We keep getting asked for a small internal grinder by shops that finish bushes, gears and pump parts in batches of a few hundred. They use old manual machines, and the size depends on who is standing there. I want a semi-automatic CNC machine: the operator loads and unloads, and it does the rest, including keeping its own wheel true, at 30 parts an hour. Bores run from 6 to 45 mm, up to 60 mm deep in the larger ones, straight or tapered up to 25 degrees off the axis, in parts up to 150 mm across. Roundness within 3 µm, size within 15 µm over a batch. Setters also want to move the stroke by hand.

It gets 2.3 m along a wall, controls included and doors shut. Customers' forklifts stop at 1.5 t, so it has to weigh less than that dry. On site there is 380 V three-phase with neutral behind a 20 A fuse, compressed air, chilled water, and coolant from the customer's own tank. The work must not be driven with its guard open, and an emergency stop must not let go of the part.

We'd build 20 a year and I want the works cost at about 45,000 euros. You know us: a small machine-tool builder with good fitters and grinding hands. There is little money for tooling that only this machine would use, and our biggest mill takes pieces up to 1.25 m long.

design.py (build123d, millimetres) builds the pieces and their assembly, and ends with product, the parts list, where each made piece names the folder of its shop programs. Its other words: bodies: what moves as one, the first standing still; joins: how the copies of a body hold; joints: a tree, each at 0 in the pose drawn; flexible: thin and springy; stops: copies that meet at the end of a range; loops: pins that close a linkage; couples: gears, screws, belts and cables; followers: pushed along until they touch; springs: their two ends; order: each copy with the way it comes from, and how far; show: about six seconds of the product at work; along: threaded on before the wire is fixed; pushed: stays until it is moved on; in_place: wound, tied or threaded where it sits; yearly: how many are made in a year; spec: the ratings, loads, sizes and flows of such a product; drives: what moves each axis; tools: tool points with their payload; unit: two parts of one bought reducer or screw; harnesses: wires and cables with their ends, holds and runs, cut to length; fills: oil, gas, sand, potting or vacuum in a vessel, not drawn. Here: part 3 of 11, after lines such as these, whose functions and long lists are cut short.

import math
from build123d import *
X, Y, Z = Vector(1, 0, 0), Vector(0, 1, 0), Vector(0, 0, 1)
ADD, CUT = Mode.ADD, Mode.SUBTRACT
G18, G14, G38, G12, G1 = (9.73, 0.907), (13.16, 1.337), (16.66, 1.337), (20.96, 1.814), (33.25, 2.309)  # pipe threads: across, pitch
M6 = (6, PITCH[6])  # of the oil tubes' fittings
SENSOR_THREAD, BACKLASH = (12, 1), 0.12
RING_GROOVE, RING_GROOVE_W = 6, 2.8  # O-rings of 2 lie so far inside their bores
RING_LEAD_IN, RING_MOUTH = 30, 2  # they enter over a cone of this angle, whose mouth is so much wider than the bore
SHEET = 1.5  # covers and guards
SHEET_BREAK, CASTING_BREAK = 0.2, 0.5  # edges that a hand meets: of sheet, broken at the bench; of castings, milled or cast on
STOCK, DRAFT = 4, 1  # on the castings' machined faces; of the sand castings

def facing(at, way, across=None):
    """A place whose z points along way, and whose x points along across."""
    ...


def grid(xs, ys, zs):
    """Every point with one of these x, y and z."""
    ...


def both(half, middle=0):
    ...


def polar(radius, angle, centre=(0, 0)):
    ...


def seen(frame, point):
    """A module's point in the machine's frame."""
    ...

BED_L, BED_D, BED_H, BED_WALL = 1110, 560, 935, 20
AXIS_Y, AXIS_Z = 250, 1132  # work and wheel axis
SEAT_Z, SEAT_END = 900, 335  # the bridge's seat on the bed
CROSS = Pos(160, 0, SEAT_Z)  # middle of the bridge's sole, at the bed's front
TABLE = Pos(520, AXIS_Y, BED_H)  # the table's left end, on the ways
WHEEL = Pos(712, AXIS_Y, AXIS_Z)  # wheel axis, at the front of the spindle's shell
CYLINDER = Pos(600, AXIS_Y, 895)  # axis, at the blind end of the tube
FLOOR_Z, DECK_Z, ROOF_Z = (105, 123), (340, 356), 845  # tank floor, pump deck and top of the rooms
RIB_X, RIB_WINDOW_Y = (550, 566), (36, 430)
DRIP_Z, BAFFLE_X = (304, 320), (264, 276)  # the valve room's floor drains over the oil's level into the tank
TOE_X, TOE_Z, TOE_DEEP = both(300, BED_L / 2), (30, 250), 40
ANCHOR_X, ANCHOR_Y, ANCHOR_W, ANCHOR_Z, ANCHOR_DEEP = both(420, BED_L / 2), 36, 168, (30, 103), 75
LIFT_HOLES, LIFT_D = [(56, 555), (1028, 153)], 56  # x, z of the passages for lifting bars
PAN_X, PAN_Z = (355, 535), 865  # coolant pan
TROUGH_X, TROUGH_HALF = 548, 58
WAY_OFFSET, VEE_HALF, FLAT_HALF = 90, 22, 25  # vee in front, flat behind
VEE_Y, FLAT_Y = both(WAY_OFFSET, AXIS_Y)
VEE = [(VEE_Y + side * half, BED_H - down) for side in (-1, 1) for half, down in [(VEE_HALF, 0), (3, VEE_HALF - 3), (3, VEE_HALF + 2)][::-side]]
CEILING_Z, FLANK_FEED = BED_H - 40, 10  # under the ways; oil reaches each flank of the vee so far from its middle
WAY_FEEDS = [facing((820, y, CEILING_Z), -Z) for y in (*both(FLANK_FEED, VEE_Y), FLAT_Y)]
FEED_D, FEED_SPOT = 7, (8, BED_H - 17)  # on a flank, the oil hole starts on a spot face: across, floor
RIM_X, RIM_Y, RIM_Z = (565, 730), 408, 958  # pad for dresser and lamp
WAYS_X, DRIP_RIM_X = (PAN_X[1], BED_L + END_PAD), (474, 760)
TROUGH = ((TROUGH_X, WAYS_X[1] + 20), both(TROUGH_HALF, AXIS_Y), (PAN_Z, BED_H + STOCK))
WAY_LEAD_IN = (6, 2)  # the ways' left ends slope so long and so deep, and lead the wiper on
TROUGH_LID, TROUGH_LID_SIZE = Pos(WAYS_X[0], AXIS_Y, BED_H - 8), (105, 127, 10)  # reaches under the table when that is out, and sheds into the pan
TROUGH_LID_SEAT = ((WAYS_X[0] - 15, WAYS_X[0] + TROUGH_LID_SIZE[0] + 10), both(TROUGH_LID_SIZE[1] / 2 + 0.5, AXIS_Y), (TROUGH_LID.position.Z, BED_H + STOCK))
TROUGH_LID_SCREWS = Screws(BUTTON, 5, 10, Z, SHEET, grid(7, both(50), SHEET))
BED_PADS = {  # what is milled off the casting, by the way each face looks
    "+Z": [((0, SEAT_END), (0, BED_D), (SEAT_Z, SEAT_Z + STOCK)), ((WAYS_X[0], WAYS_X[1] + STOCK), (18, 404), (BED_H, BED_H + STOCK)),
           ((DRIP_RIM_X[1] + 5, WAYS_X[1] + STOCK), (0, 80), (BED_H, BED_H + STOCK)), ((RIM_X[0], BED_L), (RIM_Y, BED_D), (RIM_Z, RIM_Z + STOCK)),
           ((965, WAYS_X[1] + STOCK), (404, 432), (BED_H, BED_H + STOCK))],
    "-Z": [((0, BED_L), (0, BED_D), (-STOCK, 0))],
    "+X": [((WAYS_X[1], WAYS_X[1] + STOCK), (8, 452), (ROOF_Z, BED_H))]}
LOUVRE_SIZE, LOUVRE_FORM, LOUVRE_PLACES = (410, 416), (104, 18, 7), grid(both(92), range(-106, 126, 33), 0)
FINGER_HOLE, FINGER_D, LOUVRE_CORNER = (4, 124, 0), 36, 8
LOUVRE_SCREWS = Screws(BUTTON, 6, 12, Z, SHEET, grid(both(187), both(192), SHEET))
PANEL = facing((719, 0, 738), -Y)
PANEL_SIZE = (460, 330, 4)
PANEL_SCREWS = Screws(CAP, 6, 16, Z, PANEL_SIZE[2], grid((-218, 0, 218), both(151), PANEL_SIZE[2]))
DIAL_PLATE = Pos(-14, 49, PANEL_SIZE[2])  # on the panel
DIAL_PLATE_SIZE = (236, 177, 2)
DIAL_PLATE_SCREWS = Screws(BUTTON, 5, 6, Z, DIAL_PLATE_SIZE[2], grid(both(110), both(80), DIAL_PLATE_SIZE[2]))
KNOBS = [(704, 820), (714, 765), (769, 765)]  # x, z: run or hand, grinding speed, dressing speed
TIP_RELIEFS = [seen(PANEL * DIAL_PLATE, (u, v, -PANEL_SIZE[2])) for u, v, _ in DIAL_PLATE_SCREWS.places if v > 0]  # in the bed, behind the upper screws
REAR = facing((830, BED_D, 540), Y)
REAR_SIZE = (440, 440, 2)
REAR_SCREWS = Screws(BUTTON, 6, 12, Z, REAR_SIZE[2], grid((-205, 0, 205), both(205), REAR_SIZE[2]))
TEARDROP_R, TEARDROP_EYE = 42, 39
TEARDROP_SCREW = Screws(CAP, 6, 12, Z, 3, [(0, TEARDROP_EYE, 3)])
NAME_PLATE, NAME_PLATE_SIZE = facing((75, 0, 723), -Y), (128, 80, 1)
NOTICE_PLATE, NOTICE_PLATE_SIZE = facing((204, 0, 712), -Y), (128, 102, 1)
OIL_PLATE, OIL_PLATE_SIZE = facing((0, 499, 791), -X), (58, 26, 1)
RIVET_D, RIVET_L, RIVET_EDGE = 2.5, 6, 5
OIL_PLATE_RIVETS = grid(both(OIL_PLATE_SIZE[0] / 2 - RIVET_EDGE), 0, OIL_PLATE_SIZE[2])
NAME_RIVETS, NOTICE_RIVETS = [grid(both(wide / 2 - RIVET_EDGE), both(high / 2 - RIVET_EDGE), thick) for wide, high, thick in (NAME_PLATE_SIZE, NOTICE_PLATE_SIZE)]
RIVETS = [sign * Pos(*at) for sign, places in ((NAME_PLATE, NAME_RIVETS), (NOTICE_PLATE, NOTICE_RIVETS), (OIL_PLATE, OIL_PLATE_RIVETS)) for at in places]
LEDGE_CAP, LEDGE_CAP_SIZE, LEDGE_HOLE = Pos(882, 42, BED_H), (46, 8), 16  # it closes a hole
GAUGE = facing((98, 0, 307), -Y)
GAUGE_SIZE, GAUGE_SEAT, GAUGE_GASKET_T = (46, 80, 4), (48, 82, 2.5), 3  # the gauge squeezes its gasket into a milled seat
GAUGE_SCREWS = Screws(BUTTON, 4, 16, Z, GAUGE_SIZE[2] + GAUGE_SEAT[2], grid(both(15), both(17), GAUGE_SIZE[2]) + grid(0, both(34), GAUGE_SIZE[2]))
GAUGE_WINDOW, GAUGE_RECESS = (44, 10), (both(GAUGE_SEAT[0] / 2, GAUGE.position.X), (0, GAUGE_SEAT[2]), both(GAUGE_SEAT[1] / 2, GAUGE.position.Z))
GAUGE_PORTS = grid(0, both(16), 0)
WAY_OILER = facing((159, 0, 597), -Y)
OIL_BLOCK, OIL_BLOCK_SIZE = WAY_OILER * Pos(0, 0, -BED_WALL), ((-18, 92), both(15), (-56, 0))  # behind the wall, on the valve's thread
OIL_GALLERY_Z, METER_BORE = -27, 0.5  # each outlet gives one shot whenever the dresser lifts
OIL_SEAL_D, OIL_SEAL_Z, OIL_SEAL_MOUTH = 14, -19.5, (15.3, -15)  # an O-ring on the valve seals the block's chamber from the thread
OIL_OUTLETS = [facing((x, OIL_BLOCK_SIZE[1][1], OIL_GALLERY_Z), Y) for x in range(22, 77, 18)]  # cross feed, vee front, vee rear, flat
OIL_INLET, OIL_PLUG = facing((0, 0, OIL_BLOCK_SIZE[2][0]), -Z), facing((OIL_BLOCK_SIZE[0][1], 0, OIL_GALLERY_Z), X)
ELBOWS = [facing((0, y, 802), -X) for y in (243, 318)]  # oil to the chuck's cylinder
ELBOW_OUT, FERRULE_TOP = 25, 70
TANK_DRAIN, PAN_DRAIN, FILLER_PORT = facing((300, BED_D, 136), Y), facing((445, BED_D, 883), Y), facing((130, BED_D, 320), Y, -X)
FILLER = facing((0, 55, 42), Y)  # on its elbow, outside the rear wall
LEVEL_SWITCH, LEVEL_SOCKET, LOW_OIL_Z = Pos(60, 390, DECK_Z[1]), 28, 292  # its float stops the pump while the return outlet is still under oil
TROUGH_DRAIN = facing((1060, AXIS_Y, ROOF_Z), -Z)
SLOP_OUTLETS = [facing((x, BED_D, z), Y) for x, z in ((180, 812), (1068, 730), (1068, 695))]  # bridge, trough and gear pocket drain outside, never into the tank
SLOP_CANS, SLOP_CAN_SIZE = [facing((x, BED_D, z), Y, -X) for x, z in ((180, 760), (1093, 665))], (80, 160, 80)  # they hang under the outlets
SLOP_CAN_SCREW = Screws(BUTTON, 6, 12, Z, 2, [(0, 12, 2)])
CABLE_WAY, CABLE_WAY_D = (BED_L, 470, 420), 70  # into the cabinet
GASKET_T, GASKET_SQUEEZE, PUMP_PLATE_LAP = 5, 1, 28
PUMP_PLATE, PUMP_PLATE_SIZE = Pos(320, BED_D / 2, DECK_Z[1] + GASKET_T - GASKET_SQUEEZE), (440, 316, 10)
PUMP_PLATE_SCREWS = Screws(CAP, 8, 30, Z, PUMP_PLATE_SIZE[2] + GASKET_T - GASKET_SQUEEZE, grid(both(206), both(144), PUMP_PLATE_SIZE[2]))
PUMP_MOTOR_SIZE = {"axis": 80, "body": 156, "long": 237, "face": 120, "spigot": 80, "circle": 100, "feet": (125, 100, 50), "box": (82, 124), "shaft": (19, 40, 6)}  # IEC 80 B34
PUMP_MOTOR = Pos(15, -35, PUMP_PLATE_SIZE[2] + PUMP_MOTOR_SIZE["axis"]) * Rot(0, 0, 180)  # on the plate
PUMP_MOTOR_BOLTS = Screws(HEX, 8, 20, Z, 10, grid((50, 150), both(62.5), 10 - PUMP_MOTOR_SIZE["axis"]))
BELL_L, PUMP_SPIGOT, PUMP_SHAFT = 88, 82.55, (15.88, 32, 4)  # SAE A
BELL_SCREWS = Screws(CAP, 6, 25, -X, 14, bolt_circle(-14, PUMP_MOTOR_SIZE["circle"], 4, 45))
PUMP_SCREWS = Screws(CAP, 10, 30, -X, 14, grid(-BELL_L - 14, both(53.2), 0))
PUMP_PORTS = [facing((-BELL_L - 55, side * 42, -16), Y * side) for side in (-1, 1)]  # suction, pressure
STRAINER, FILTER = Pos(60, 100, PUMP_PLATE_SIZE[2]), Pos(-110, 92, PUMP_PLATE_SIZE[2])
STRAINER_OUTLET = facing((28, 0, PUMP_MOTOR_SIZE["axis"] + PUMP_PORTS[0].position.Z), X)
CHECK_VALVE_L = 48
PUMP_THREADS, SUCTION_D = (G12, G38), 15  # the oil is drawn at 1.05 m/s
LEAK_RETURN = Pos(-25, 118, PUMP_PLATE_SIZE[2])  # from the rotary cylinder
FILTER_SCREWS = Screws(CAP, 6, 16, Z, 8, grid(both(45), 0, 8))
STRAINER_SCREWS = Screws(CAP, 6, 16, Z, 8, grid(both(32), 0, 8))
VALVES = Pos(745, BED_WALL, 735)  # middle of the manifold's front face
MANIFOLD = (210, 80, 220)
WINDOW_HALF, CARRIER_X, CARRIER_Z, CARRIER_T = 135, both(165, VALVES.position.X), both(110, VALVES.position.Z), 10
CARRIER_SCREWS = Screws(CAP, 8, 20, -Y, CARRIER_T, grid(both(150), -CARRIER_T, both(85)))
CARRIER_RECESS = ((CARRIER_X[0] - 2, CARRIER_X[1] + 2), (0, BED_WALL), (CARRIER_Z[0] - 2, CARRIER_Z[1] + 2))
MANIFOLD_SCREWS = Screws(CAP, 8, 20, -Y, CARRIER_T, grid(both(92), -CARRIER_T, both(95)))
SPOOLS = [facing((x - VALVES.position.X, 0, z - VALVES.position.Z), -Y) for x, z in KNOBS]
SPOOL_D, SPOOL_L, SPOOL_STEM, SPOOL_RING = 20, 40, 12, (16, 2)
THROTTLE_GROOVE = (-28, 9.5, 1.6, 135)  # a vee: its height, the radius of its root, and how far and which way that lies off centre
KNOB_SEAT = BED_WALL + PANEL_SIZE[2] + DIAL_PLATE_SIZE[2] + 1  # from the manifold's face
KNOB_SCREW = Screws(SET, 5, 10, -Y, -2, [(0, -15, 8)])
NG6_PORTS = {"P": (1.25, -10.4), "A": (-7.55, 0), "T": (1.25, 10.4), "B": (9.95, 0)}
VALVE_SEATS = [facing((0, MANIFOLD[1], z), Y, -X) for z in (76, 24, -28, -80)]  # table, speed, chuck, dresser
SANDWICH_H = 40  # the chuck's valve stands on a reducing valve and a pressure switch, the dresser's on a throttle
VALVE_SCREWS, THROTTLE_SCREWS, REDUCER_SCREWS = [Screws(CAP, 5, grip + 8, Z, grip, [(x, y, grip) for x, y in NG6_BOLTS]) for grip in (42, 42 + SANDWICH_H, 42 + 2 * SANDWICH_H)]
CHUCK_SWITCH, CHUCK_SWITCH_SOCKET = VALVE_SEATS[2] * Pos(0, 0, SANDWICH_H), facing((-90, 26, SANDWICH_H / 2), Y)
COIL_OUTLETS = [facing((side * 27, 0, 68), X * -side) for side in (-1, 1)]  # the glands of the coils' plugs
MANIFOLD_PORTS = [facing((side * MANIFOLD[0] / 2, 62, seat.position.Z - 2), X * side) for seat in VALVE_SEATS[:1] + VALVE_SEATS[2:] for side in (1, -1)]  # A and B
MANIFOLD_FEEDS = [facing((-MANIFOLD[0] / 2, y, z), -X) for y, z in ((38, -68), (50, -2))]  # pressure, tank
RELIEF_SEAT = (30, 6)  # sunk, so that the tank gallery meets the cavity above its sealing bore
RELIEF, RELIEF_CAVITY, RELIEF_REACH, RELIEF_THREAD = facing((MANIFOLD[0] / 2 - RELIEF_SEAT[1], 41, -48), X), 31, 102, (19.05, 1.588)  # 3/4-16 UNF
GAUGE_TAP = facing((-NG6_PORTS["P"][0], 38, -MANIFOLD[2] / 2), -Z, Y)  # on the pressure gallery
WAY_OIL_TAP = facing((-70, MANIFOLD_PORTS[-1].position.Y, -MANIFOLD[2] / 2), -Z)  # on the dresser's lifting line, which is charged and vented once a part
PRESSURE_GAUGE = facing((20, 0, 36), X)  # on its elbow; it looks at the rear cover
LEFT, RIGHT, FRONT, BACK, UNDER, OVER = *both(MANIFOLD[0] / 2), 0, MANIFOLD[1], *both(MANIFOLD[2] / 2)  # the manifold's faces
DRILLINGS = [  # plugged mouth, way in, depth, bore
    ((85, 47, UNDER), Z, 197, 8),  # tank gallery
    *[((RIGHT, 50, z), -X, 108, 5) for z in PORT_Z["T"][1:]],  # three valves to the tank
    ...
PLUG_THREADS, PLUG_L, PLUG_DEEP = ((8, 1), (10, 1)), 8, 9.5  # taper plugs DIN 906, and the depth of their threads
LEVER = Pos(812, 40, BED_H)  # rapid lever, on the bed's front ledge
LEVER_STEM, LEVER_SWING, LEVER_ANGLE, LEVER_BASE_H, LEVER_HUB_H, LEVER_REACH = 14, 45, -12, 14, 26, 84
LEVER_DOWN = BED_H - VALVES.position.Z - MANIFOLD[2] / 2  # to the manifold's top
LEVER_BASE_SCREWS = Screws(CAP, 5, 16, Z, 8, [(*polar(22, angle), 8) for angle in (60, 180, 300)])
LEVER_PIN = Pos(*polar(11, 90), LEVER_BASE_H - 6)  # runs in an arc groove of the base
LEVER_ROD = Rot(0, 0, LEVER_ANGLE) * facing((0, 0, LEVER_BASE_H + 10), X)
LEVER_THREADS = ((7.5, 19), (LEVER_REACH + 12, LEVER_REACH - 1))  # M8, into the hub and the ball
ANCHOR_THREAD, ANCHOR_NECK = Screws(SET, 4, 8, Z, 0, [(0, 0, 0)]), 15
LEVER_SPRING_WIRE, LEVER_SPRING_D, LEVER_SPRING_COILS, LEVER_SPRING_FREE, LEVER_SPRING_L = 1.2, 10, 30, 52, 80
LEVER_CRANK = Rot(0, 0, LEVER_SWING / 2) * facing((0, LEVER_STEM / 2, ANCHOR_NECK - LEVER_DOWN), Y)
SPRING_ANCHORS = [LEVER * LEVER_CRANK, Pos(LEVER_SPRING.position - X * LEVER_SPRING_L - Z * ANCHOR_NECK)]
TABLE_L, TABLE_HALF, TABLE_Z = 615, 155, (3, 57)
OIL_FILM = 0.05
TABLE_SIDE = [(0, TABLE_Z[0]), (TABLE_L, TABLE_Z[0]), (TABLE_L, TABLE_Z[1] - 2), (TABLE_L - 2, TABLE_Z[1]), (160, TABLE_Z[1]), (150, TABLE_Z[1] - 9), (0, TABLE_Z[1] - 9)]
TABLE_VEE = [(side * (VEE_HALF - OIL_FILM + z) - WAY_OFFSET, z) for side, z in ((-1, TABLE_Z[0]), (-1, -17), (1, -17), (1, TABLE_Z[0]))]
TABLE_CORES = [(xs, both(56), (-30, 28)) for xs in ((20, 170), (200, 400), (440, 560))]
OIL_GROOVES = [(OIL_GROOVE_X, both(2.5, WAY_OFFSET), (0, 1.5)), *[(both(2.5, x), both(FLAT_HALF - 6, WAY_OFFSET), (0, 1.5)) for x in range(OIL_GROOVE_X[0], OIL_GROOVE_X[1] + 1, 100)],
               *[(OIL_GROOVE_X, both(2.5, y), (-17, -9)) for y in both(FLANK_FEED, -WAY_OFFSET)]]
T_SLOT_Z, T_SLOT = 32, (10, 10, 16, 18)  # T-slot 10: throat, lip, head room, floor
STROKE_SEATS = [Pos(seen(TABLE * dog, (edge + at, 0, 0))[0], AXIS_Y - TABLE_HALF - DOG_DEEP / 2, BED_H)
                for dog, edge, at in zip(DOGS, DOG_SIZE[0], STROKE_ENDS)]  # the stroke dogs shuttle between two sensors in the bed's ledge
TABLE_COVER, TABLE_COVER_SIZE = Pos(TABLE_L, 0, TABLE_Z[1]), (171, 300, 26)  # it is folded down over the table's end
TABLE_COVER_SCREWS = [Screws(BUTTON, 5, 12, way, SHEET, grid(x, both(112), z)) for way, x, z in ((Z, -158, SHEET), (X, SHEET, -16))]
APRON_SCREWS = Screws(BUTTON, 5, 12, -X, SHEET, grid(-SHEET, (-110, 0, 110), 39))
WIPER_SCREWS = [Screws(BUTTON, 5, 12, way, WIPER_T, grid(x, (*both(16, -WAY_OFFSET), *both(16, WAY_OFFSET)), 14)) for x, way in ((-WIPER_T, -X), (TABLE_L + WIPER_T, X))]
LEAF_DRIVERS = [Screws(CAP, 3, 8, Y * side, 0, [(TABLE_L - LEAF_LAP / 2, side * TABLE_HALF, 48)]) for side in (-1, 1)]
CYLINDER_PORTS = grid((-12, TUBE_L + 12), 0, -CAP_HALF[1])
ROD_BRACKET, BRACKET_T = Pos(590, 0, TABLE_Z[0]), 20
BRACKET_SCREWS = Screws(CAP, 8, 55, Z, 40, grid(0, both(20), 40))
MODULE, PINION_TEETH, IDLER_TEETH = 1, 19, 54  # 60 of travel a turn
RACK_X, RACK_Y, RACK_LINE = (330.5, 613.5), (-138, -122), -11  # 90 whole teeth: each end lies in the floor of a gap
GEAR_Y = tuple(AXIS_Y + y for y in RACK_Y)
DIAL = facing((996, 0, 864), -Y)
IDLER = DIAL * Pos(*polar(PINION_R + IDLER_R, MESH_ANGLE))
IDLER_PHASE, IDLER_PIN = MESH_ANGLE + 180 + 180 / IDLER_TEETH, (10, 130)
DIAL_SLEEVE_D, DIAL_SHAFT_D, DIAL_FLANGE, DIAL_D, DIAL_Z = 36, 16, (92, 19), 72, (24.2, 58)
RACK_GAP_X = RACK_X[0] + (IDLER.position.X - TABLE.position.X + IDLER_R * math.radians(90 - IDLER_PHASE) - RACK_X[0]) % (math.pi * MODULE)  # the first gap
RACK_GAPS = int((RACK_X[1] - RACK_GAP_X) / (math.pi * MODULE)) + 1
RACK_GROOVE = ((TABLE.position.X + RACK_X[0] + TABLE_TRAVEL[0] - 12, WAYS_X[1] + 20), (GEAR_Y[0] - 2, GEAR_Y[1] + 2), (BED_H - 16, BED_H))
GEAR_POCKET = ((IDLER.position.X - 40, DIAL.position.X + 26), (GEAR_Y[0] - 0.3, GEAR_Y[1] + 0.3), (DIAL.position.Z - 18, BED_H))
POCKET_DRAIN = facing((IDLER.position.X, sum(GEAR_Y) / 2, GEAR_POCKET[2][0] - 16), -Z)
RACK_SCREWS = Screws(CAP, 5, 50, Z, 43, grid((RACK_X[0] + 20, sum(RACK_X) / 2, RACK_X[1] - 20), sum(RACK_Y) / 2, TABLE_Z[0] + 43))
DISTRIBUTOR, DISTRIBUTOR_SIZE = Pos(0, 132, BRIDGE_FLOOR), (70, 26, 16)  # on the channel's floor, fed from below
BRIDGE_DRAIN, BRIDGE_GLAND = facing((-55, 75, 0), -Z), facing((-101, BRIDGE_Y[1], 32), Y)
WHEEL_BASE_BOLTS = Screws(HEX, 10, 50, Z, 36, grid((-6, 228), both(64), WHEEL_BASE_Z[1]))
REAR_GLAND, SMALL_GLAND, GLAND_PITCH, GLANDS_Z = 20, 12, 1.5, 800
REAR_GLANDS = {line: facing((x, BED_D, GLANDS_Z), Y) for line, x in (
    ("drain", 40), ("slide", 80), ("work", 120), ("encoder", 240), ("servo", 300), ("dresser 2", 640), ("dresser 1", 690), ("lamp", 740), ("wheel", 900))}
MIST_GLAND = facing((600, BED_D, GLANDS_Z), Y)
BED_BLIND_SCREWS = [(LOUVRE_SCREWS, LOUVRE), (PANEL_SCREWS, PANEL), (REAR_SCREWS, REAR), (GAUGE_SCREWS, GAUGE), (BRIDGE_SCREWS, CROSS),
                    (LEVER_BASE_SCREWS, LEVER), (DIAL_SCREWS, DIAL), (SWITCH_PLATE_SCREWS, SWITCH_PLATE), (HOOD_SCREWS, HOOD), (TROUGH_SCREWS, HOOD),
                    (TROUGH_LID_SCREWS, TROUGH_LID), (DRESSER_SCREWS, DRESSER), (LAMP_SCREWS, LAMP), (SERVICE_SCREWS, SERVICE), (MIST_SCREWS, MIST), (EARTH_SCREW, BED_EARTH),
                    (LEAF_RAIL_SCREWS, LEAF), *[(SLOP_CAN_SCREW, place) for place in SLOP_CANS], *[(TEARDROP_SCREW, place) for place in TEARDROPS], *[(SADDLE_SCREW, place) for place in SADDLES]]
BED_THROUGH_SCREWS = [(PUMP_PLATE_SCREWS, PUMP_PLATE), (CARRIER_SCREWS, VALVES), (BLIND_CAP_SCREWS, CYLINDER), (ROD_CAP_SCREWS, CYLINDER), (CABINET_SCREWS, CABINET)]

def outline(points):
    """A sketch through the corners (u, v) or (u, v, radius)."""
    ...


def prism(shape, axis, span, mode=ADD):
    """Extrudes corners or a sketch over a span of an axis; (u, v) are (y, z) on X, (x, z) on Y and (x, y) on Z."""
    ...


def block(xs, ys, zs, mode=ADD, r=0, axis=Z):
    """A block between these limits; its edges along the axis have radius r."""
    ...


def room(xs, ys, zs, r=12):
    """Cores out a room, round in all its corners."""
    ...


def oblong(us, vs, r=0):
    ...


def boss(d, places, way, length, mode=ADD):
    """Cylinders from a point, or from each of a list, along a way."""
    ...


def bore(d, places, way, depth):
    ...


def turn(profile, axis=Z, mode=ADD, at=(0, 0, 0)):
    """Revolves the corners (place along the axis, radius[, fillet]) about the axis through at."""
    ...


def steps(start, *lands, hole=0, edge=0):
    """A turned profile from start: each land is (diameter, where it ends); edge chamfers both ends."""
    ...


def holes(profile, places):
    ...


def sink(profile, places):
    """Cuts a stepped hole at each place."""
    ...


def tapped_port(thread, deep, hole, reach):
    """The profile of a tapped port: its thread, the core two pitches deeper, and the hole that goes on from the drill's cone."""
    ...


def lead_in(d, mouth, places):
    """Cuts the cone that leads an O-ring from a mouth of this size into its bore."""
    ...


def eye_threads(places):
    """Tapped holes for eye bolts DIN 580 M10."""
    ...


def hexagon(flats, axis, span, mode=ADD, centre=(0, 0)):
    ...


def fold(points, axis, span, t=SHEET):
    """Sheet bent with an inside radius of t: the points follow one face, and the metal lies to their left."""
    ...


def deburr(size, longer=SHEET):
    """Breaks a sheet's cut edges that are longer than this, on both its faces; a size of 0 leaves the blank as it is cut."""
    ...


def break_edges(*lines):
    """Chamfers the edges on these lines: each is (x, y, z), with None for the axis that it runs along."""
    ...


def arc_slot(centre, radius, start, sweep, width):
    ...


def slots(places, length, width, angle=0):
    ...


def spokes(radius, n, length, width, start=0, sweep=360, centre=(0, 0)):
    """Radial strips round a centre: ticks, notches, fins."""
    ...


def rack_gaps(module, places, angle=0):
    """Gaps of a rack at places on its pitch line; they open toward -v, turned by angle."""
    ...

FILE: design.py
# ---- Bed and its covers

def bed_casting():
    inner, top = (BED_WALL, BED_D - BED_WALL), BED_H + STOCK
    tank_x, valve_x = (BED_WALL, RIB_X[0]), (RIB_X[1], BED_L - BED_WALL)
    with BuildPart() as bed:
        block((0, BED_L), (0, BED_D), (-STOCK, BED_H), r=6)
        block((0, SEAT_END), (0, BED_D), (SEAT_Z + STOCK, BED_H), CUT)
        block((BED_L, WAYS_X[1] + STOCK), *BED_PADS["+X"][0][1:])
        block(*BED_PADS["+Z"][1])
        block(*BED_PADS["+Z"][4])
        block((BED_PADS["+Z"][2][0][0], BED_L - 8), (4, 18), (BED_H, top))
        prism([(RIM_X[0], RIM_Y, 6), (RIM_X[1], RIM_Y, 6), (RIM_X[1], inner[1], 10), (BED_L - 8, inner[1]), (BED_L - 8, BED_D), (RIM_X[0], BED_D)], Z, (BED_H, RIM_Z + STOCK))
        prism([(0, BED_H), (14, BED_H), (12, BED_H + 9, 3), (0, BED_H + 9, 3)], X, DRIP_RIM_X)
        # Tank, pump room, valve room and the hollows under them
        room(tank_x, inner, (FLOOR_Z[1], DECK_Z[0]))
        room(tank_x, inner, (DECK_Z[1], ROOF_Z), 6)
        room((BED_WALL, SEAT_END), inner, (ROOF_Z - 30, SEAT_Z - 32), 6)
        room(valve_x, inner, (DRIP_Z[1], ROOF_Z))
        room(valve_x, inner, (FLOOR_Z[1], DRIP_Z[0]))
        for ys in ((inner[0], AXIS_Y - TROUGH_HALF - 12), (AXIS_Y + TROUGH_HALF + 12, inner[1])):
            block(valve_x, ys, (ROOF_Z - 15, CEILING_Z), CUT, 3, X)
        room((585, 712), (428, inner[1] - 2), (ROOF_Z, RIM_Z - 30))
        hollow_y = both(BED_D / 2 - ANCHOR_DEEP - BED_WALL, BED_D / 2)
        room((BED_WALL, BED_L - BED_WALL), hollow_y, (-30, FLOOR_Z[0]))
        room(TOE_X, (TOE_DEEP + BED_WALL, inner[1]), (-30, FLOOR_Z[0]))
        block((valve_x[0] + 30, valve_x[1] - 30), (hollow_y[0] + 20, hollow_y[1] - 20), FLOOR_Z, CUT, 40)
        block(RIB_X, RIB_WINDOW_Y, (430, 820), CUT, 30, X)
        block((RIB_X[0] - 14, RIB_X[1] + 14), both(40, BED_D / 2), (DRIP_Z[1], DECK_Z[0]), CUT, 6, X)
        block(BAFFLE_X, (150, inner[1] + 5), (FLOOR_Z[1] - 5, DRIP_Z[1] - 5), r=4)  # the returning oil goes round its front end
        block((GEAR_POCKET[0][0] - 12, GEAR_POCKET[0][1] + 12), (GEAR_Y[0] - 14, GEAR_Y[1] + 14), (GEAR_POCKET[2][0] - 16, CEILING_Z), r=12)
        boss(DIAL_SLEEVE_D + 20, (DIAL.position.X, BED_WALL, DIAL.position.Z), Y, GEAR_Y[0] - BED_WALL)
        # Toe recess and anchor pockets
        block((TOE_X[0] - BED_WALL, TOE_X[1] + BED_WALL), (0, TOE_DEEP + BED_WALL), (FLOOR_Z[1], TOE_Z[1] + BED_WALL))
        block(TOE_X, (0, TOE_DEEP), TOE_Z, CUT, 12, Y)
        for face, way in ((0, 1), (BED_D, -1)):
            for x in ANCHOR_X:
                block(both(ANCHOR_W / 2, x), (face, face + way * ANCHOR_DEEP), ANCHOR_Z, CUT, 14, Y)
                block(both(16, x), (face, face + way * 60), (-20, 14), CUT, 6, Y)  # for a crowbar or wedge
            anchors = grid(ANCHOR_X, face + way * ANCHOR_Y, ANCHOR_Z[0] + 5)
            boss(56, anchors, -Z, 5)
            bore(20, anchors, -Z, 35)
        bore(LIFT_D, [(x, 0, z) for x, z in LIFT_HOLES], Y, BED_D)
        # Windows behind the covers
        block((0, BED_WALL + 6), both(165, BED_D / 2), (DECK_Z[1], 712), CUT, 5, X)
        block(both(185, REAR.position.X), (inner[1], BED_D), both(185, REAR.position.Z), CUT, 30, Y)
        block((RIB_X[1], CARRIER_X[1] + 16), (BED_WALL, 36), (CARRIER_Z[0] - 15, CARRIER_Z[1] + 15))
        block(both(WINDOW_HALF, VALVES.position.X), (0, 36), (605, 868), CUT, 15, Y)
        block(*[both(size / 2 - PUMP_PLATE_LAP, middle) for size, middle in zip(PUMP_PLATE_SIZE[:2], PUMP_PLATE.position)], DECK_Z, CUT, 20)
        bore(CABLE_WAY_D, CABLE_WAY, -X, BED_WALL)
        # Coolant pan and the cylinder's trough
        room(PAN_X, both(BED_D / 2 - 25, BED_D / 2), (PAN_Z, top + 20), 10)
        block(*TROUGH[:2], (PAN_Z + STOCK, top), CUT, 10)
        # Lead-ins of vee and flat
        long, deep = WAY_LEAD_IN
        ends = ((WAYS_X[0], -deep), (WAYS_X[0] + long * (1 + STOCK / deep), STOCK))
        loft([Plane.YZ.offset(x) * outline([(VEE_Y, BED_H - VEE_HALF + up), *[(y, BED_H + 8 + up) for y in both(VEE_HALF + 8, VEE_Y)]]) for x, up in ends], mode=CUT)
        prism([*[(x, BED_H + up) for x, up in ends], (WAYS_X[0], top)], Y, both(WAY_OFFSET + FLAT_HALF + 5, AXIS_Y), CUT)
    return bed.part


def make_bed():
    dial, idler = DIAL.position, IDLER.position
    with BuildPart() as bed:
        add(bed_casting())
        for pad in sum(BED_PADS.values(), []):
            block(*pad, CUT)
        # Edges of the seat and its step, of top and pan, of the dresser's pad, and of the end pad
        break_edges((0, None, SEAT_Z), (SEAT_END, 0, None), (SEAT_END, BED_D, None), (SEAT_END, None, BED_H),
                    (None, 0, BED_H), (None, BED_D, BED_H), (PAN_X[0], None, BED_H), (None, BED_D, RIM_Z), (None, RIM_Y, RIM_Z), (RIM_X[0], BED_D, None),
                    (WAYS_X[1], None, ROOF_Z), *[(WAYS_X[1], y, None) for y in BED_PADS["+X"][0][1]])
        # Ways, and the seats of cylinder, valve block and hand gears
        prism(VEE, X, WAYS_X, CUT)
        block(*TROUGH, CUT, 10)
        block(*TROUGH_LID_SEAT, CUT, 10)
        block(*CARRIER_RECESS, CUT, 10, Y)
        block(*GAUGE_RECESS, CUT, 4, Y)
        bore(7, TIP_RELIEFS, Y, 2)
        sink(steps(-RIVET_L - 2, (RIVET_D, 0)), RIVETS)
        sink(steps(CEILING_Z - BED_H, (LEDGE_HOLE, 0)), [LEDGE_CAP])
        block(*RACK_GROOVE, CUT, 8)
        block(*GEAR_POCKET, CUT, 8)
        bore(DIAL_SLEEVE_D, (dial.X, 0, dial.Z), Y, GEAR_Y[0] + 2)
        bore(IDLER_PIN[0], (idler.X, 0, idler.Z), Y, IDLER_PIN[1] + 0.5)
        bore(LEVER_STEM + 6, (LEVER.position.X, LEVER.position.Y, BED_H), -Z, 75)
        sink(steps(CEILING_Z - BED_H, (11, -18), (SENSOR_THREAD[0], 0)), STROKE_SEATS)
        # Ports, oil ways and drains
        bore(30, [seen(CYLINDER, at) for at in CYLINDER_PORTS], -Z, PAN_Z - ROOF_Z + 12)
        sink(steps(-BED_WALL, (G14[0], 0)), [TROUGH_DRAIN, POCKET_DRAIN])
        bore(24, [seen(CROSS, (at.position.X, at.position.Y, 0)) for at in (DISTRIBUTOR, BRIDGE_DRAIN)], -Z, 32)
        sink(steps(CEILING_Z - BED_H, (FEED_SPOT[0], CEILING_Z - FEED_SPOT[1])), WAY_FEEDS[:2])
        sink(steps(CEILING_Z - BED_H, (FEED_D, -12), (M6[0], 0)), WAY_FEEDS)
        ports = [(ELBOWS + SLOP_OUTLETS, G14[0]), ([WAY_OILER], 17), ([TANK_DRAIN], G12[0]), ([PAN_DRAIN, FILLER_PORT], G1[0]), ([GAUGE * Pos(*at) for at in GAUGE_PORTS], 8),
                 (REAR_GLANDS.values(), REAR_GLAND), ([MIST_GLAND], SMALL_GLAND)]
        add([hole for places, d in ports for hole in holes(steps(-36, (d, 0)), places)], mode=CUT)
        bore(G1[0], LEVEL_SWITCH.position, -Z, DECK_Z[1] - DECK_Z[0])
        # Tapped holes
        add([hole for screws, frame in BED_BLIND_SCREWS for hole in screws.tapped(frame)], mode=CUT)
        add([hole for screws, frame in BED_THROUGH_SCREWS for hole in screws.tapped(frame, BED_WALL)], mode=CUT)
    return bed.part


def plate(size, r=3):
    """A flat blank about the origin, standing on z = 0."""
    block(both(size[0] / 2), both(size[1] / 2), (0, size[2]), r=r)


def make_louvred_cover():
    long, wide, high = LOUVRE_FORM
    with BuildPart() as hood:  # open downward
        Wedge(long, high, wide, high, wide, long - high, wide, rotation=(90, 0, 0), align=(Align.CENTER, Align.MIN, Align.CENTER))
    with BuildPart() as cover:
        plate((*LOUVRE_SIZE, SHEET), LOUVRE_CORNER)
        deburr(SHEET_BREAK)
        with Locations(*LOUVRE_PLACES):
            add(Pos(0, 0, SHEET) * hood.part)
            add(hood.part, mode=CUT)
        lips = cover.edges().filter_by(Plane.XZ).filter_by(lambda edge: edge.bounding_box().max.Z > high + SHEET / 2)
        chamfer(lips, SHEET_BREAK)
        bore(FINGER_D, FINGER_HOLE, Z, SHEET)
        LOUVRE_SCREWS.clear()
    return cover.part


def make_finger_ring():
    with BuildPart() as ring:
        turn([(-4, 16), (-4, 17.6), (-SHEET - 0.6, 18.4), (-SHEET - 0.1, 18.4), (-SHEET - 0.1, 17.9), (0, 17.9), (0, 22), (2, 22, 1), (2, 16, 1)])
        prism(spokes(17, 6, 4, 2), Z, (-4, 0), CUT)  # parts the barbed collar into six fingers
    return ring.part


def make_front_panel(edge=SHEET_BREAK):
    with BuildPart() as panel:
        plate(PANEL_SIZE, 6)
        bore(16, [(x - PANEL.position.X, z - PANEL.position.Z, 0) for x, z in KNOBS], Z, PANEL_SIZE[2])
        PANEL_SCREWS.clear()
        DIAL_PLATE_SCREWS.tap(DIAL_PLATE, PANEL_SIZE[2])
        deburr(edge)
    return panel.part


def make_control_plate():
    middle = (PANEL * DIAL_PLATE).position
    with BuildPart() as control:
        plate(DIAL_PLATE_SIZE)
        bore(16, [(x - middle.X, z - middle.Z, 0) for x, z in KNOBS], Z, DIAL_PLATE_SIZE[2])
        DIAL_PLATE_SCREWS.clear()
    return control.part


def make_rear_cover(edge=SHEET_BREAK):
    with BuildPart() as cover:
        plate(REAR_SIZE, 8)
        REAR_SCREWS.clear()
        deburr(edge)
    return cover.part


def make_teardrop_cover():
    with BuildPart() as cover:
        boss(2 * TEARDROP_R, (0, 0, 0), Z, TEARDROP_SCREW.grip)
        prism([(0, 0), polar(TEARDROP_R, 52), (0, TEARDROP_R / math.sin(math.radians(52)), 10), polar(TEARDROP_R, 128)], Z, (0, TEARDROP_SCREW.grip))
        TEARDROP_SCREW.clear()
    return cover.part


def make_name_plate():
    with BuildPart() as sign:
        plate(NAME_PLATE_SIZE, 2)
        bore(RIVET_D + 0.3, NAME_RIVETS, -Z, NAME_PLATE_SIZE[2])
    return sign.part


def make_notice_plate():
    with BuildPart() as sign:
        plate(NOTICE_PLATE_SIZE, 6)
        bore(RIVET_D + 0.3, NOTICE_RIVETS, -Z, NOTICE_PLATE_SIZE[2])
    return sign.part


def make_oil_plate():
    with BuildPart() as sign:
        plate(OIL_PLATE_SIZE, 2)
        bore(RIVET_D + 0.3, OIL_PLATE_RIVETS, -Z, OIL_PLATE_SIZE[2])
    return sign.part


def make_rivet():
    """Grooves raise its shank, which grips."""
    with BuildPart() as rivet:
        turn([(-RIVET_L, 0), (-RIVET_L, RIVET_D / 2 - 0.2), (0.8 - RIVET_L, RIVET_D / 2 + 0.03), (0, RIVET_D / 2 + 0.03), (0, 2.3), (1.6, 2.3, 1.4), (1.6, 0)])
    return rivet.part


def make_ledge_cap():
    d, high = LEDGE_CAP_SIZE
    with BuildPart() as cap:
        turn(steps(-12, (LEDGE_HOLE + 0.03, 0), (d, high), edge=1))
    return cap.part


def make_level_gauge():
    with BuildPart() as gauge:
        plate(GAUGE_SIZE)
        prism(slots([(0, 0)], *GAUGE_WINDOW, 90), Z, (0, GAUGE_SIZE[2]), CUT)
        GAUGE_SCREWS.clear()
    return gauge.part


def make_gauge_gasket():
    with BuildPart() as gasket:
        plate((*GAUGE_SIZE[:2], GAUGE_GASKET_T))
        prism(slots([(0, 0)], *GAUGE_WINDOW, 90), Z, (0, GAUGE_GASKET_T), CUT)
        GAUGE_SCREWS.clear()
    return gasket.part


def make_level_glass():
    with BuildPart() as glass:
        prism(slots([(0, 0)], *GAUGE_WINDOW, 90), Z, (0, 3))
    return glass.part


def make_way_oiler():
    """A needle cartridge: oil enters at its nose and leaves at its side."""
    with BuildPart() as valve:
        turn(steps(-BED_WALL - 37, (9.96, -BED_WALL - 31), (9, -BED_WALL - 23), (OIL_SEAL_D - 0.04, -BED_WALL - 10), (G38[0], 0), (22, 10), (27, 24), edge=1.5))
        turn(oblong(both(RING_GROOVE_W / 2, OIL_SEAL_Z - BED_WALL), (OIL_SEAL_D / 2 - 1.7, OIL_SEAL_D)), mode=CUT)
        hexagon(28, Z, (0, 7))
        bore(3, (0, 0, OIL_GALLERY_Z - BED_WALL + 2), -Z, 14)
        bore(2, (0, 0, OIL_GALLERY_Z - BED_WALL), X, 5)
    return valve.part


def make_way_oil_block():
    core, z = OIL_SEAL_MOUTH
    with BuildPart() as body:
        block(*OIL_BLOCK_SIZE)
        turn(steps(-39, (10, -32), (OIL_SEAL_D, z), (core, -12), (G38[0], 0)), mode=CUT)
        lead_in(OIL_SEAL_D, core, [Pos(0, 0, z)])
        sink(tapped_port(G18, 10, 5, 20), [OIL_INLET])
        sink(tapped_port(PLUG_THREADS[0], PLUG_DEEP, 4, OIL_PLUG.position.X), [OIL_PLUG])
        sink(tapped_port(M6, 7, 3, OIL_BLOCK_SIZE[1][1]), OIL_OUTLETS)
    return body.part


def make_hose_elbow():
    """A swivel elbow with the hose's crimped ferrule, which points up."""
    with BuildPart() as elbow:
        turn(steps(-32, (10, -BED_WALL), (G14[0], 0), (15, ELBOW_OUT)))
        hexagon(22, Z, (0, 7))
        block(both(9), both(9), both(9, ELBOW_OUT), r=3)
        hexagon(19, Y, (11, 24), centre=(0, ELBOW_OUT))
        turn(steps(0, (12, 28), (17, FERRULE_TOP)), Y, at=(0, 0, ELBOW_OUT))
        bore(6, (0, 0, -32), Z, 32 + ELBOW_OUT + 4)
        bore(5, (0, 0, ELBOW_OUT), Y, FERRULE_TOP)
    return elbow.part


def make_slop_outlet():
    """A bulkhead connector with a hose tail at each end."""
    with BuildPart() as outlet:
        turn(steps(-BED_WALL - 14, (11, -BED_WALL), (G14[0], 0), (14, 22)))
        hexagon(17, Z, (0, 7))
        Hole(3.75)
    return outlet.part


def make_slop_can():
    wide, high, deep = SLOP_CAN_SIZE
    wall = SLOP_CAN_SCREW.grip
    with BuildPart() as can:
        block(both(wide / 2), (-high, 0), (0, deep), ADD, 8, Y)
        block(both(wide / 2 - wall), (wall - high, 0), (wall, deep - wall), CUT, 8 - wall, Y)
        prism([(-12, 0), (12, 0), (12, 22, 6), (-12, 22, 6)], Z, (0, wall))  # lug
        SLOP_CAN_SCREW.clear()
    return can.part


def make_trough_lid():
    long, wide, high = TROUGH_LID_SIZE
    with BuildPart() as lid:  # bedded in sealant; its upturned end keeps the coolant from the trough
        fold([(-4, 0), (long, 0), (long, high)], Y, both(wide / 2))
        TROUGH_LID_SCREWS.clear()
    return lid.part


def make_drain_plug():
    with BuildPart() as plug:
        turn(steps(-14, (G12[0], 0), (26, 4)))
        hexagon(10, Z, (-4, 4), CUT)
    return plug.part


def make_filler():
    with BuildPart() as filler:
        turn(steps(-14, (G1[0], 0), (38, 14), (52, 42), edge=2))
        bore(24, (0, 0, -14), Z, 46)
    return filler.part


def make_filler_elbow():
    _, high, reach = FILLER.position
    with BuildPart() as elbow:
        turn(steps(-16, (G1[0], 0), (38, reach)))
        turn(steps(-22, (42, high), edge=2), Y, at=(0, 0, reach))
        bore(26, (0, 0, -16), Z, reach + 16)
        sink(steps(-high - 16, (30, -16), (G1[0], 0)), [FILLER])
    return elbow.part


def make_level_switch():
    low = LOW_OIL_Z - LEVEL_SWITCH.position.Z
    with BuildPart() as switch:
        turn(steps(low - 22, (8, low - 14), (28, low + 14), (8, -14), (G1[0], 0), (20, 20), (9, LEVEL_SOCKET)))
        hexagon(41, Z, (0, 10))
    return switch.part

# ---- Pump set and valve block

def make_pump_plate():
    thick = PUMP_PLATE_SIZE[2]
    with BuildPart() as lid:
        plate(PUMP_PLATE_SIZE, 10)
        bore(62, tuple(FILTER.position), -Z, thick)
        bore(46, tuple(STRAINER.position), -Z, thick)
        bore(G18[0], tuple(LEAK_RETURN.position), -Z, thick)
        PUMP_PLATE_SCREWS.clear()
        for screws, frame in ((PUMP_MOTOR_BOLTS, PUMP_MOTOR), (FILTER_SCREWS, FILTER), (STRAINER_SCREWS, STRAINER)):
            screws.tap(frame, thick)
    return lid.part


def make_pump_gasket():
    with BuildPart() as gasket:
        plate((*PUMP_PLATE_SIZE[:2], GASKET_T), 10)
        block(*[both(size / 2 - PUMP_PLATE_LAP) for size in PUMP_PLATE_SIZE[:2]], (0, GASKET_T), CUT, 20)
        PUMP_PLATE_SCREWS.clear()
    return gasket.part


def make_bell_housing():
    with BuildPart() as bell:
        turn(steps(-BELL_L, (130, 18 - BELL_L), (86, -14), (120, 0), edge=1), X)
        turn(steps(-BELL_L, (PUMP_SPIGOT + 0.04, 7 - BELL_L), (66, -4), (PUMP_MOTOR_SIZE["spigot"] + 0.04, 0)), X, CUT)
        bore(30, (-BELL_L / 2, 0, 0), -Z, 50)  # reaches the coupling's screws
        bore(8, [(-BELL_L, y, z) for _, y, z in BELL_SCREWS.places], X, 18)  # ways for the key
        BELL_SCREWS.clear()
        PUMP_SCREWS.tap(through=18)
    return bell.part


def make_pump_case():
    with BuildPart() as pump:
        prism(slots([(0, 0)], 130, 60), X, (-14, 0))
        turn(steps(-14, (96, 0), (PUMP_SPIGOT, 6)), X)
        block((-98, -14), both(42), both(52, -16), r=24, axis=X)
        bore(PUMP_SHAFT[0] + 0.2, (6, 0, 0), -X, 80)
        PUMP_SCREWS.clear(Pos(BELL_L, 0, 0))
        for (d, _), port in zip(PUMP_THREADS, PUMP_PORTS):
            sink(steps(-14, (d, 0)), [Pos(BELL_L, 0, 0) * port])
    return pump.part


def make_jaw_coupling():
    with BuildPart() as coupling:
        turn(steps(-81, (40, -56), (38, -40), (40, -15)), X)
        for (d, _, key), span in ((PUMP_MOTOR_SIZE["shaft"], (-41, -15)), (PUMP_SHAFT, (-81, -55))):
            turn(steps(span[0], (d, span[1])), X, CUT)
            block(span, both(key / 2), (0, d / 2 + 0.45 * key), CUT)
    return coupling.part


def make_return_filter():
    with BuildPart() as unit:
        turn(steps(-90, (60, 0), (74, 55), edge=4))
        prism(slots([(0, 0)], 106, 22), Z, (0, FILTER_SCREWS.grip))
        boss(16, (0, 0, 55), Z, 20)
        bore(8, (0, 0, -90), Z, 165)
        FILTER_SCREWS.clear()
    return unit.part


def make_strainer():
    reach, _, high = STRAINER_OUTLET.position
    with BuildPart() as unit:
        turn(steps(-220, (44, -140), (24, 0), (52, 8), (24, high + 14)))
        prism(slots([(0, 0)], 80, 20), Z, (0, STRAINER_SCREWS.grip))
        boss(21, (0, 0, high), X, reach)
        bore(SUCTION_D + 4, (0, 0, -220), Z, 230 + high)
        bore(SUCTION_D, (0, 0, high), X, reach)
        STRAINER_SCREWS.clear()
    return unit.part


def make_check_valve():
    with BuildPart() as valve:
        turn(steps(-11, (G38[0], 0)))
        hexagon(22, Z, (0, CHECK_VALVE_L))
        turn(steps(-11, (9, CHECK_VALVE_L - 12), (G38[0], CHECK_VALVE_L)), mode=CUT)
    return valve.part


def make_gauge_elbow():
    reach, _, high = PRESSURE_GAUGE.position
    with BuildPart() as elbow:
        turn(steps(-10, (G14[0], 0), (14, high)))
        hexagon(19, Z, (0, 7))
        block((-10, reach), both(10), both(10, high), r=3, axis=X)
        bore(5, (0, 0, -10), Z, high + 13)
        sink(steps(-reach, (4, -14), (G14[0], 0)), [PRESSURE_GAUGE])
    return elbow.part


def make_pressure_gauge():
    with BuildPart() as gauge:
        turn(steps(-11, (G14[0], 0), (12, 10), (63, 38), edge=1))
        block(both(7), both(7), (0, 10))
        bore(57, (0, 0, 38), -Z, 2)
        bore(3, (0, 0, -11), Z, 18)
    return gauge.part


def make_carrier():
    with BuildPart() as carrier:
        block([x - VALVES.position.X for x in CARRIER_X], (-CARRIER_T, 0), [z - VALVES.position.Z for z in CARRIER_Z], r=10, axis=Y)
        sink(steps(0, (SPOOL_STEM + 1, CARRIER_T)), SPOOLS)
        CARRIER_SCREWS.clear()
        MANIFOLD_SCREWS.clear()
    return carrier.part


def make_manifold():
    wide, deep, high = MANIFOLD
    lever = LEVER.position - VALVES.position
    with BuildPart() as manifold:
        block(both(wide / 2), (0, deep), both(high / 2))
        sink(steps(-SPOOL_L - 0.2, (SPOOL_D, 0)), SPOOLS)
        lead_in(SPOOL_D, SPOOL_D + RING_MOUTH, SPOOLS)
        bore(LEVER_STEM, (lever.X, lever.Y, OVER), -Z, SPOOL_L + 1)
        lead_in(LEVER_STEM, LEVER_STEM + RING_MOUTH, [Pos(lever.X, lever.Y, OVER)])
        ANCHOR_THREAD.tap(VALVES.inverse() * SPRING_ANCHORS[1])
        for k, seat in enumerate(VALVE_SEATS):
            sizes = ((6, 33), (4, 54), (6, 33), (4, 54)) if k == 1 else ((6, 42), (6, 24), (6, 33), (6, 24))
            add([holes(steps(-deep, (d, 0)), [seat * Pos(*at)])[0] for at, (d, deep) in zip(NG6_PORTS.values(), sizes)], mode=CUT)
        for at, way, deep, d in DRILLINGS:
            sink(tapped_port(PLUG_THREADS[d > 5], PLUG_DEEP, d, deep), [facing(at, -way)])
        for ports, (offset, _) in ((MANIFOLD_PORTS[::2], NG6_PORTS["A"]), (MANIFOLD_PORTS[1::2], NG6_PORTS["B"])):
            sink(tapped_port(G14, 11, 8, wide / 2 - abs(offset) + 3.5), ports)
        for feed, deep in zip(MANIFOLD_FEEDS, (107, 193)):
            sink(tapped_port(G38, 11, 9, deep), [feed])
        sink(steps(-RELIEF_REACH, (6, -RELIEF_CAVITY), (12.7, -19), (17.5, -14), (RELIEF_THREAD[0], 0), RELIEF_SEAT), [RELIEF])  # cartridge cavity 08
        sink(tapped_port(G14, 12, 7, 181), [GAUGE_TAP])  # pressure gallery
        sink(tapped_port(G18, 10, 5, MANIFOLD_PORTS[-1].position.Z - UNDER), [WAY_OIL_TAP])
        eye_threads([(0, 30, OVER)])
        MANIFOLD_SCREWS.tap()
        for seat in VALVE_SEATS:
            VALVE_SCREWS.tap(seat)
    return manifold.part


def make_solenoid_valve():
    with BuildPart() as valve:
        block(both(32.5), both(23), (0, 46))
        turn(steps(-106, (28, -92), (44, 92), (28, 106), edge=2), X, at=(0, 0, 23))
        for x in both(58):
            block(both(14, x), both(14), (36, 83), r=3)  # coil plugs, form A
        add(holes(steps(-17, (14, -10), (17, 0), edge=1), COIL_OUTLETS))
        bore(6, [(x, y, 0) for x, y in NG6_PORTS.values()], Z, 12)
        VALVE_SCREWS.clear(sunk=5)
    return valve.part


def sandwich(half):
    """The body of a sandwich valve, ISO 4401 size 03."""
    block(both(half), both(23), (0, SANDWICH_H))
    bore(6, [(x, y, 0) for x, y in NG6_PORTS.values()], Z, SANDWICH_H)
    VALVE_SCREWS.clear()


def make_reducing_valve():
    with BuildPart() as valve:
        sandwich(45)
        hexagon(27, X, (45, 60), centre=(0, SANDWICH_H / 2))
        turn(steps(60, (20, 92), (32, 116), edge=1), X, at=(0, 0, SANDWICH_H / 2))
    return valve.part


def make_chuck_switch():
    with BuildPart() as switch:
        sandwich(32.5)
        block((-104, -32.5), both(18), both(17, SANDWICH_H / 2), r=4, axis=X)
        add(holes(steps(-8, (10, 0)), [CHUCK_SWITCH_SOCKET]))
    return switch.part


def make_dresser_throttle():
    with BuildPart() as valve:
        sandwich(40)
        for side in (-1, 1):
            hexagon(22, X, (side * 40, side * 54), centre=(0, SANDWICH_H / 2))
            turn(steps(side * 54, (10, side * 66), (24, side * 84)), X, at=(0, 0, SANDWICH_H / 2))
    return valve.part


def make_relief_valve():
    with BuildPart() as valve:
        turn(steps(-30, (12.66, -25), (11, -11), (RELIEF_THREAD[0], 0), (10, 24)))
        hexagon(24, Z, (0, 14))
    return valve.part


def rotary_spool():
    root = SPOOL_RING[0] / 2 + 0.3
    turn(steps(-SPOOL_L - 0.1, (SPOOL_D - 0.04, -0.1), (SPOOL_STEM - 0.04, KNOB_SEAT + 16), edge=0.5))
    turn(oblong(both(RING_GROOVE_W / 2, -RING_GROOVE), (root, SPOOL_D)), mode=CUT)
    block(both(SPOOL_STEM), (-SPOOL_STEM, -5), (KNOB_SEAT + 2, KNOB_SEAT + 16), CUT)  # flat for the set screw


def make_run_spool():
    """A quarter turn brings its flat over three ports: both ends of the cylinder and the tank."""
    with BuildPart() as spool:
        rotary_spool()
        block(both(SPOOL_D), (-SPOOL_D, -4), both(3, THROTTLE_GROOVE[0]), CUT)
    return spool.part


def make_spool():
    """A rotary throttle: its vee groove tapers from nothing to 3 mm2 over 70 degrees."""
    z, root, off, angle = THROTTLE_GROOVE
    with BuildPart() as spool:
        rotary_spool()
        turn([(z - 3, root + 3), (z, root), (z + 3, root + 3)], mode=CUT, at=(*polar(off, angle), 0))
    return spool.part


def make_valve_knob():
    with BuildPart() as knob:
        turn([(0, 0), (0, 17), (14, 17), (18, 13), (34, 13, 4), (34, 0)])
        turn([(12, 0), (12, 4), (26.5, 5, 2), (26.5, 0)], Y, at=(0, 0, 8))  # pointer
        bore(SPOOL_STEM, (0, 0, 0), Z, 17)
        KNOB_SCREW.tap(through=13)
    return knob.part


def make_lever_base():
    with BuildPart() as base:
        turn([(0, LEVER_STEM / 2), (0, 30), (LEVER_BASE_H, 30, 2), (LEVER_BASE_H, LEVER_STEM / 2)])
        prism(arc_slot((0, 0), 11, 90, -LEVER_SWING, 4.1), Z, (LEVER_BASE_H - 7, LEVER_BASE_H), CUT)
        LEVER_BASE_SCREWS.clear(sunk=6)
    return base.part


def make_lever_spool():
    foot, groove = -LEVER_DOWN - SPOOL_L, both(RING_GROOVE_W / 2, -LEVER_DOWN - RING_GROOVE)
    with BuildPart() as spool:
        turn(steps(foot, (LEVER_STEM - 0.04, groove[0]), (10.6, groove[1]), (LEVER_STEM - 0.04, -5), (LEVER_STEM + 5, -0.1),
                   (LEVER_STEM - 0.04, LEVER_BASE_H + 19), edge=0.5))
        bore(4, (*polar(-LEVER_STEM, LEVER_SWING), foot + 14), polar(1, LEVER_SWING), 2 * LEVER_STEM)  # bypasses the throttles
        sink(steps(-LEVER_STEM, (6.2, LEVER_STEM)), [LEVER_ROD])
        ANCHOR_THREAD.tap(LEVER_CRANK, LEVER_STEM)
    return spool.part


def make_lever_hub():
    top = LEVER_BASE_H + LEVER_HUB_H
    with BuildPart() as hub:
        turn([(LEVER_BASE_H + 0.05, 0), (LEVER_BASE_H + 0.05, 17), (top, 17, 4), (top, 0)])
        bore(LEVER_STEM, (0, 0, LEVER_BASE_H), Z, 20)
        bore(4, tuple(LEVER_PIN.position), Z, 18)
        sink(steps(0, (8, 18)), [LEVER_ROD])
    return hub.part


def make_lever_rod():
    """Its plain tip passes through the spool as a cross pin."""
    with BuildPart() as rod:
        turn(steps(-6, (5.96, LEVER_THREADS[0][0]), (8, LEVER_THREADS[1][0]), edge=0.8))
    return rod.part


def make_spring_anchor():
    """A spring's eye lies in its neck."""
    with BuildPart() as anchor:
        turn(steps(-ANCHOR_THREAD.length, (ANCHOR_THREAD.d, 0), (5, ANCHOR_NECK - 1), (3, ANCHOR_NECK + 1), (5, ANCHOR_NECK + 3), edge=0.4))
        hexagon(7, Z, (0, 4))
    return anchor.part


def make_lever_spring():
    with BuildPart() as spring:
        turn(steps(0, (LEVER_SPRING_D, LEVER_SPRING_L), hole=LEVER_SPRING_D - 2 * LEVER_SPRING_WIRE))
    return spring.part


def make_ball_knob(d):
    with BuildPart() as knob:
        with Locations((0, 0, 0.42 * d)):
            Sphere(d / 2)
        block(both(d), both(d), (-d, 0), CUT)
        bore(8, (0, 0, 0), Z, 14)
    return knob.part


# ---- Table, cylinder and hand drive

def make_table():
    (under, top), step = TABLE_Z, TABLE_SIDE[-1][1]
    throat, lip, head, floor = T_SLOT
    with BuildPart() as table:
        prism(TABLE_SIDE, Y, both(TABLE_HALF))
        prism(TABLE_VEE, X, (0, TABLE_L))
        block((0, TABLE_L), both(FLAT_HALF, WAY_OFFSET), (OIL_FILM, under))
        for core in TABLE_CORES:
            room(*core)
        for groove in OIL_GROOVES:
            block(*groove, CUT, 2)
        eye_threads(grid((185, 420), 0, top))
        block((0, TABLE_L), (-TABLE_HALF, lip - TABLE_HALF), both(throat / 2, T_SLOT_Z), CUT)
        block((0, TABLE_L), (lip - TABLE_HALF, floor - TABLE_HALF), both(head / 2, T_SLOT_Z), CUT)
        break_edges(*[(None, y, z) for y in both(TABLE_HALF) for z in (under, step, top)], (0, None, step), *[(None, -TABLE_HALF, z) for z in both(throat / 2, T_SLOT_Z)])
        RACK_SCREWS.clear(sunk=12)
        BRACKET_SCREWS.clear(ROD_BRACKET, 15)
        for screws in TABLE_COVER_SCREWS:
            screws.tap(TABLE_COVER)
        for screws in (APRON_SCREWS, *WIPER_SCREWS, *LEAF_DRIVERS):
            screws.tap()
        WHEEL_BASE_BOLTS.tap(TABLE.inverse() * WHEEL)
    return table.part


def make_rack():
    with BuildPart() as rack:
        block(RACK_X, RACK_Y, (RACK_LINE - MODULE, TABLE_Z[0]))
        prism(rack_gaps(MODULE, [(RACK_GAP_X + k * math.pi * MODULE, RACK_LINE) for k in range(RACK_GAPS)]), Y, RACK_Y, CUT)
        RACK_SCREWS.tap()
    return rack.part


def make_table_cover(edge=SHEET_BREAK):
    long, wide, down = TABLE_COVER_SIZE
    with BuildPart() as cover:
        fold([(-long, 0), (0, 0), (0, -down)], Y, both(wide / 2))
        for screws in TABLE_COVER_SCREWS:
            screws.clear()
        deburr(edge)
    return cover.part
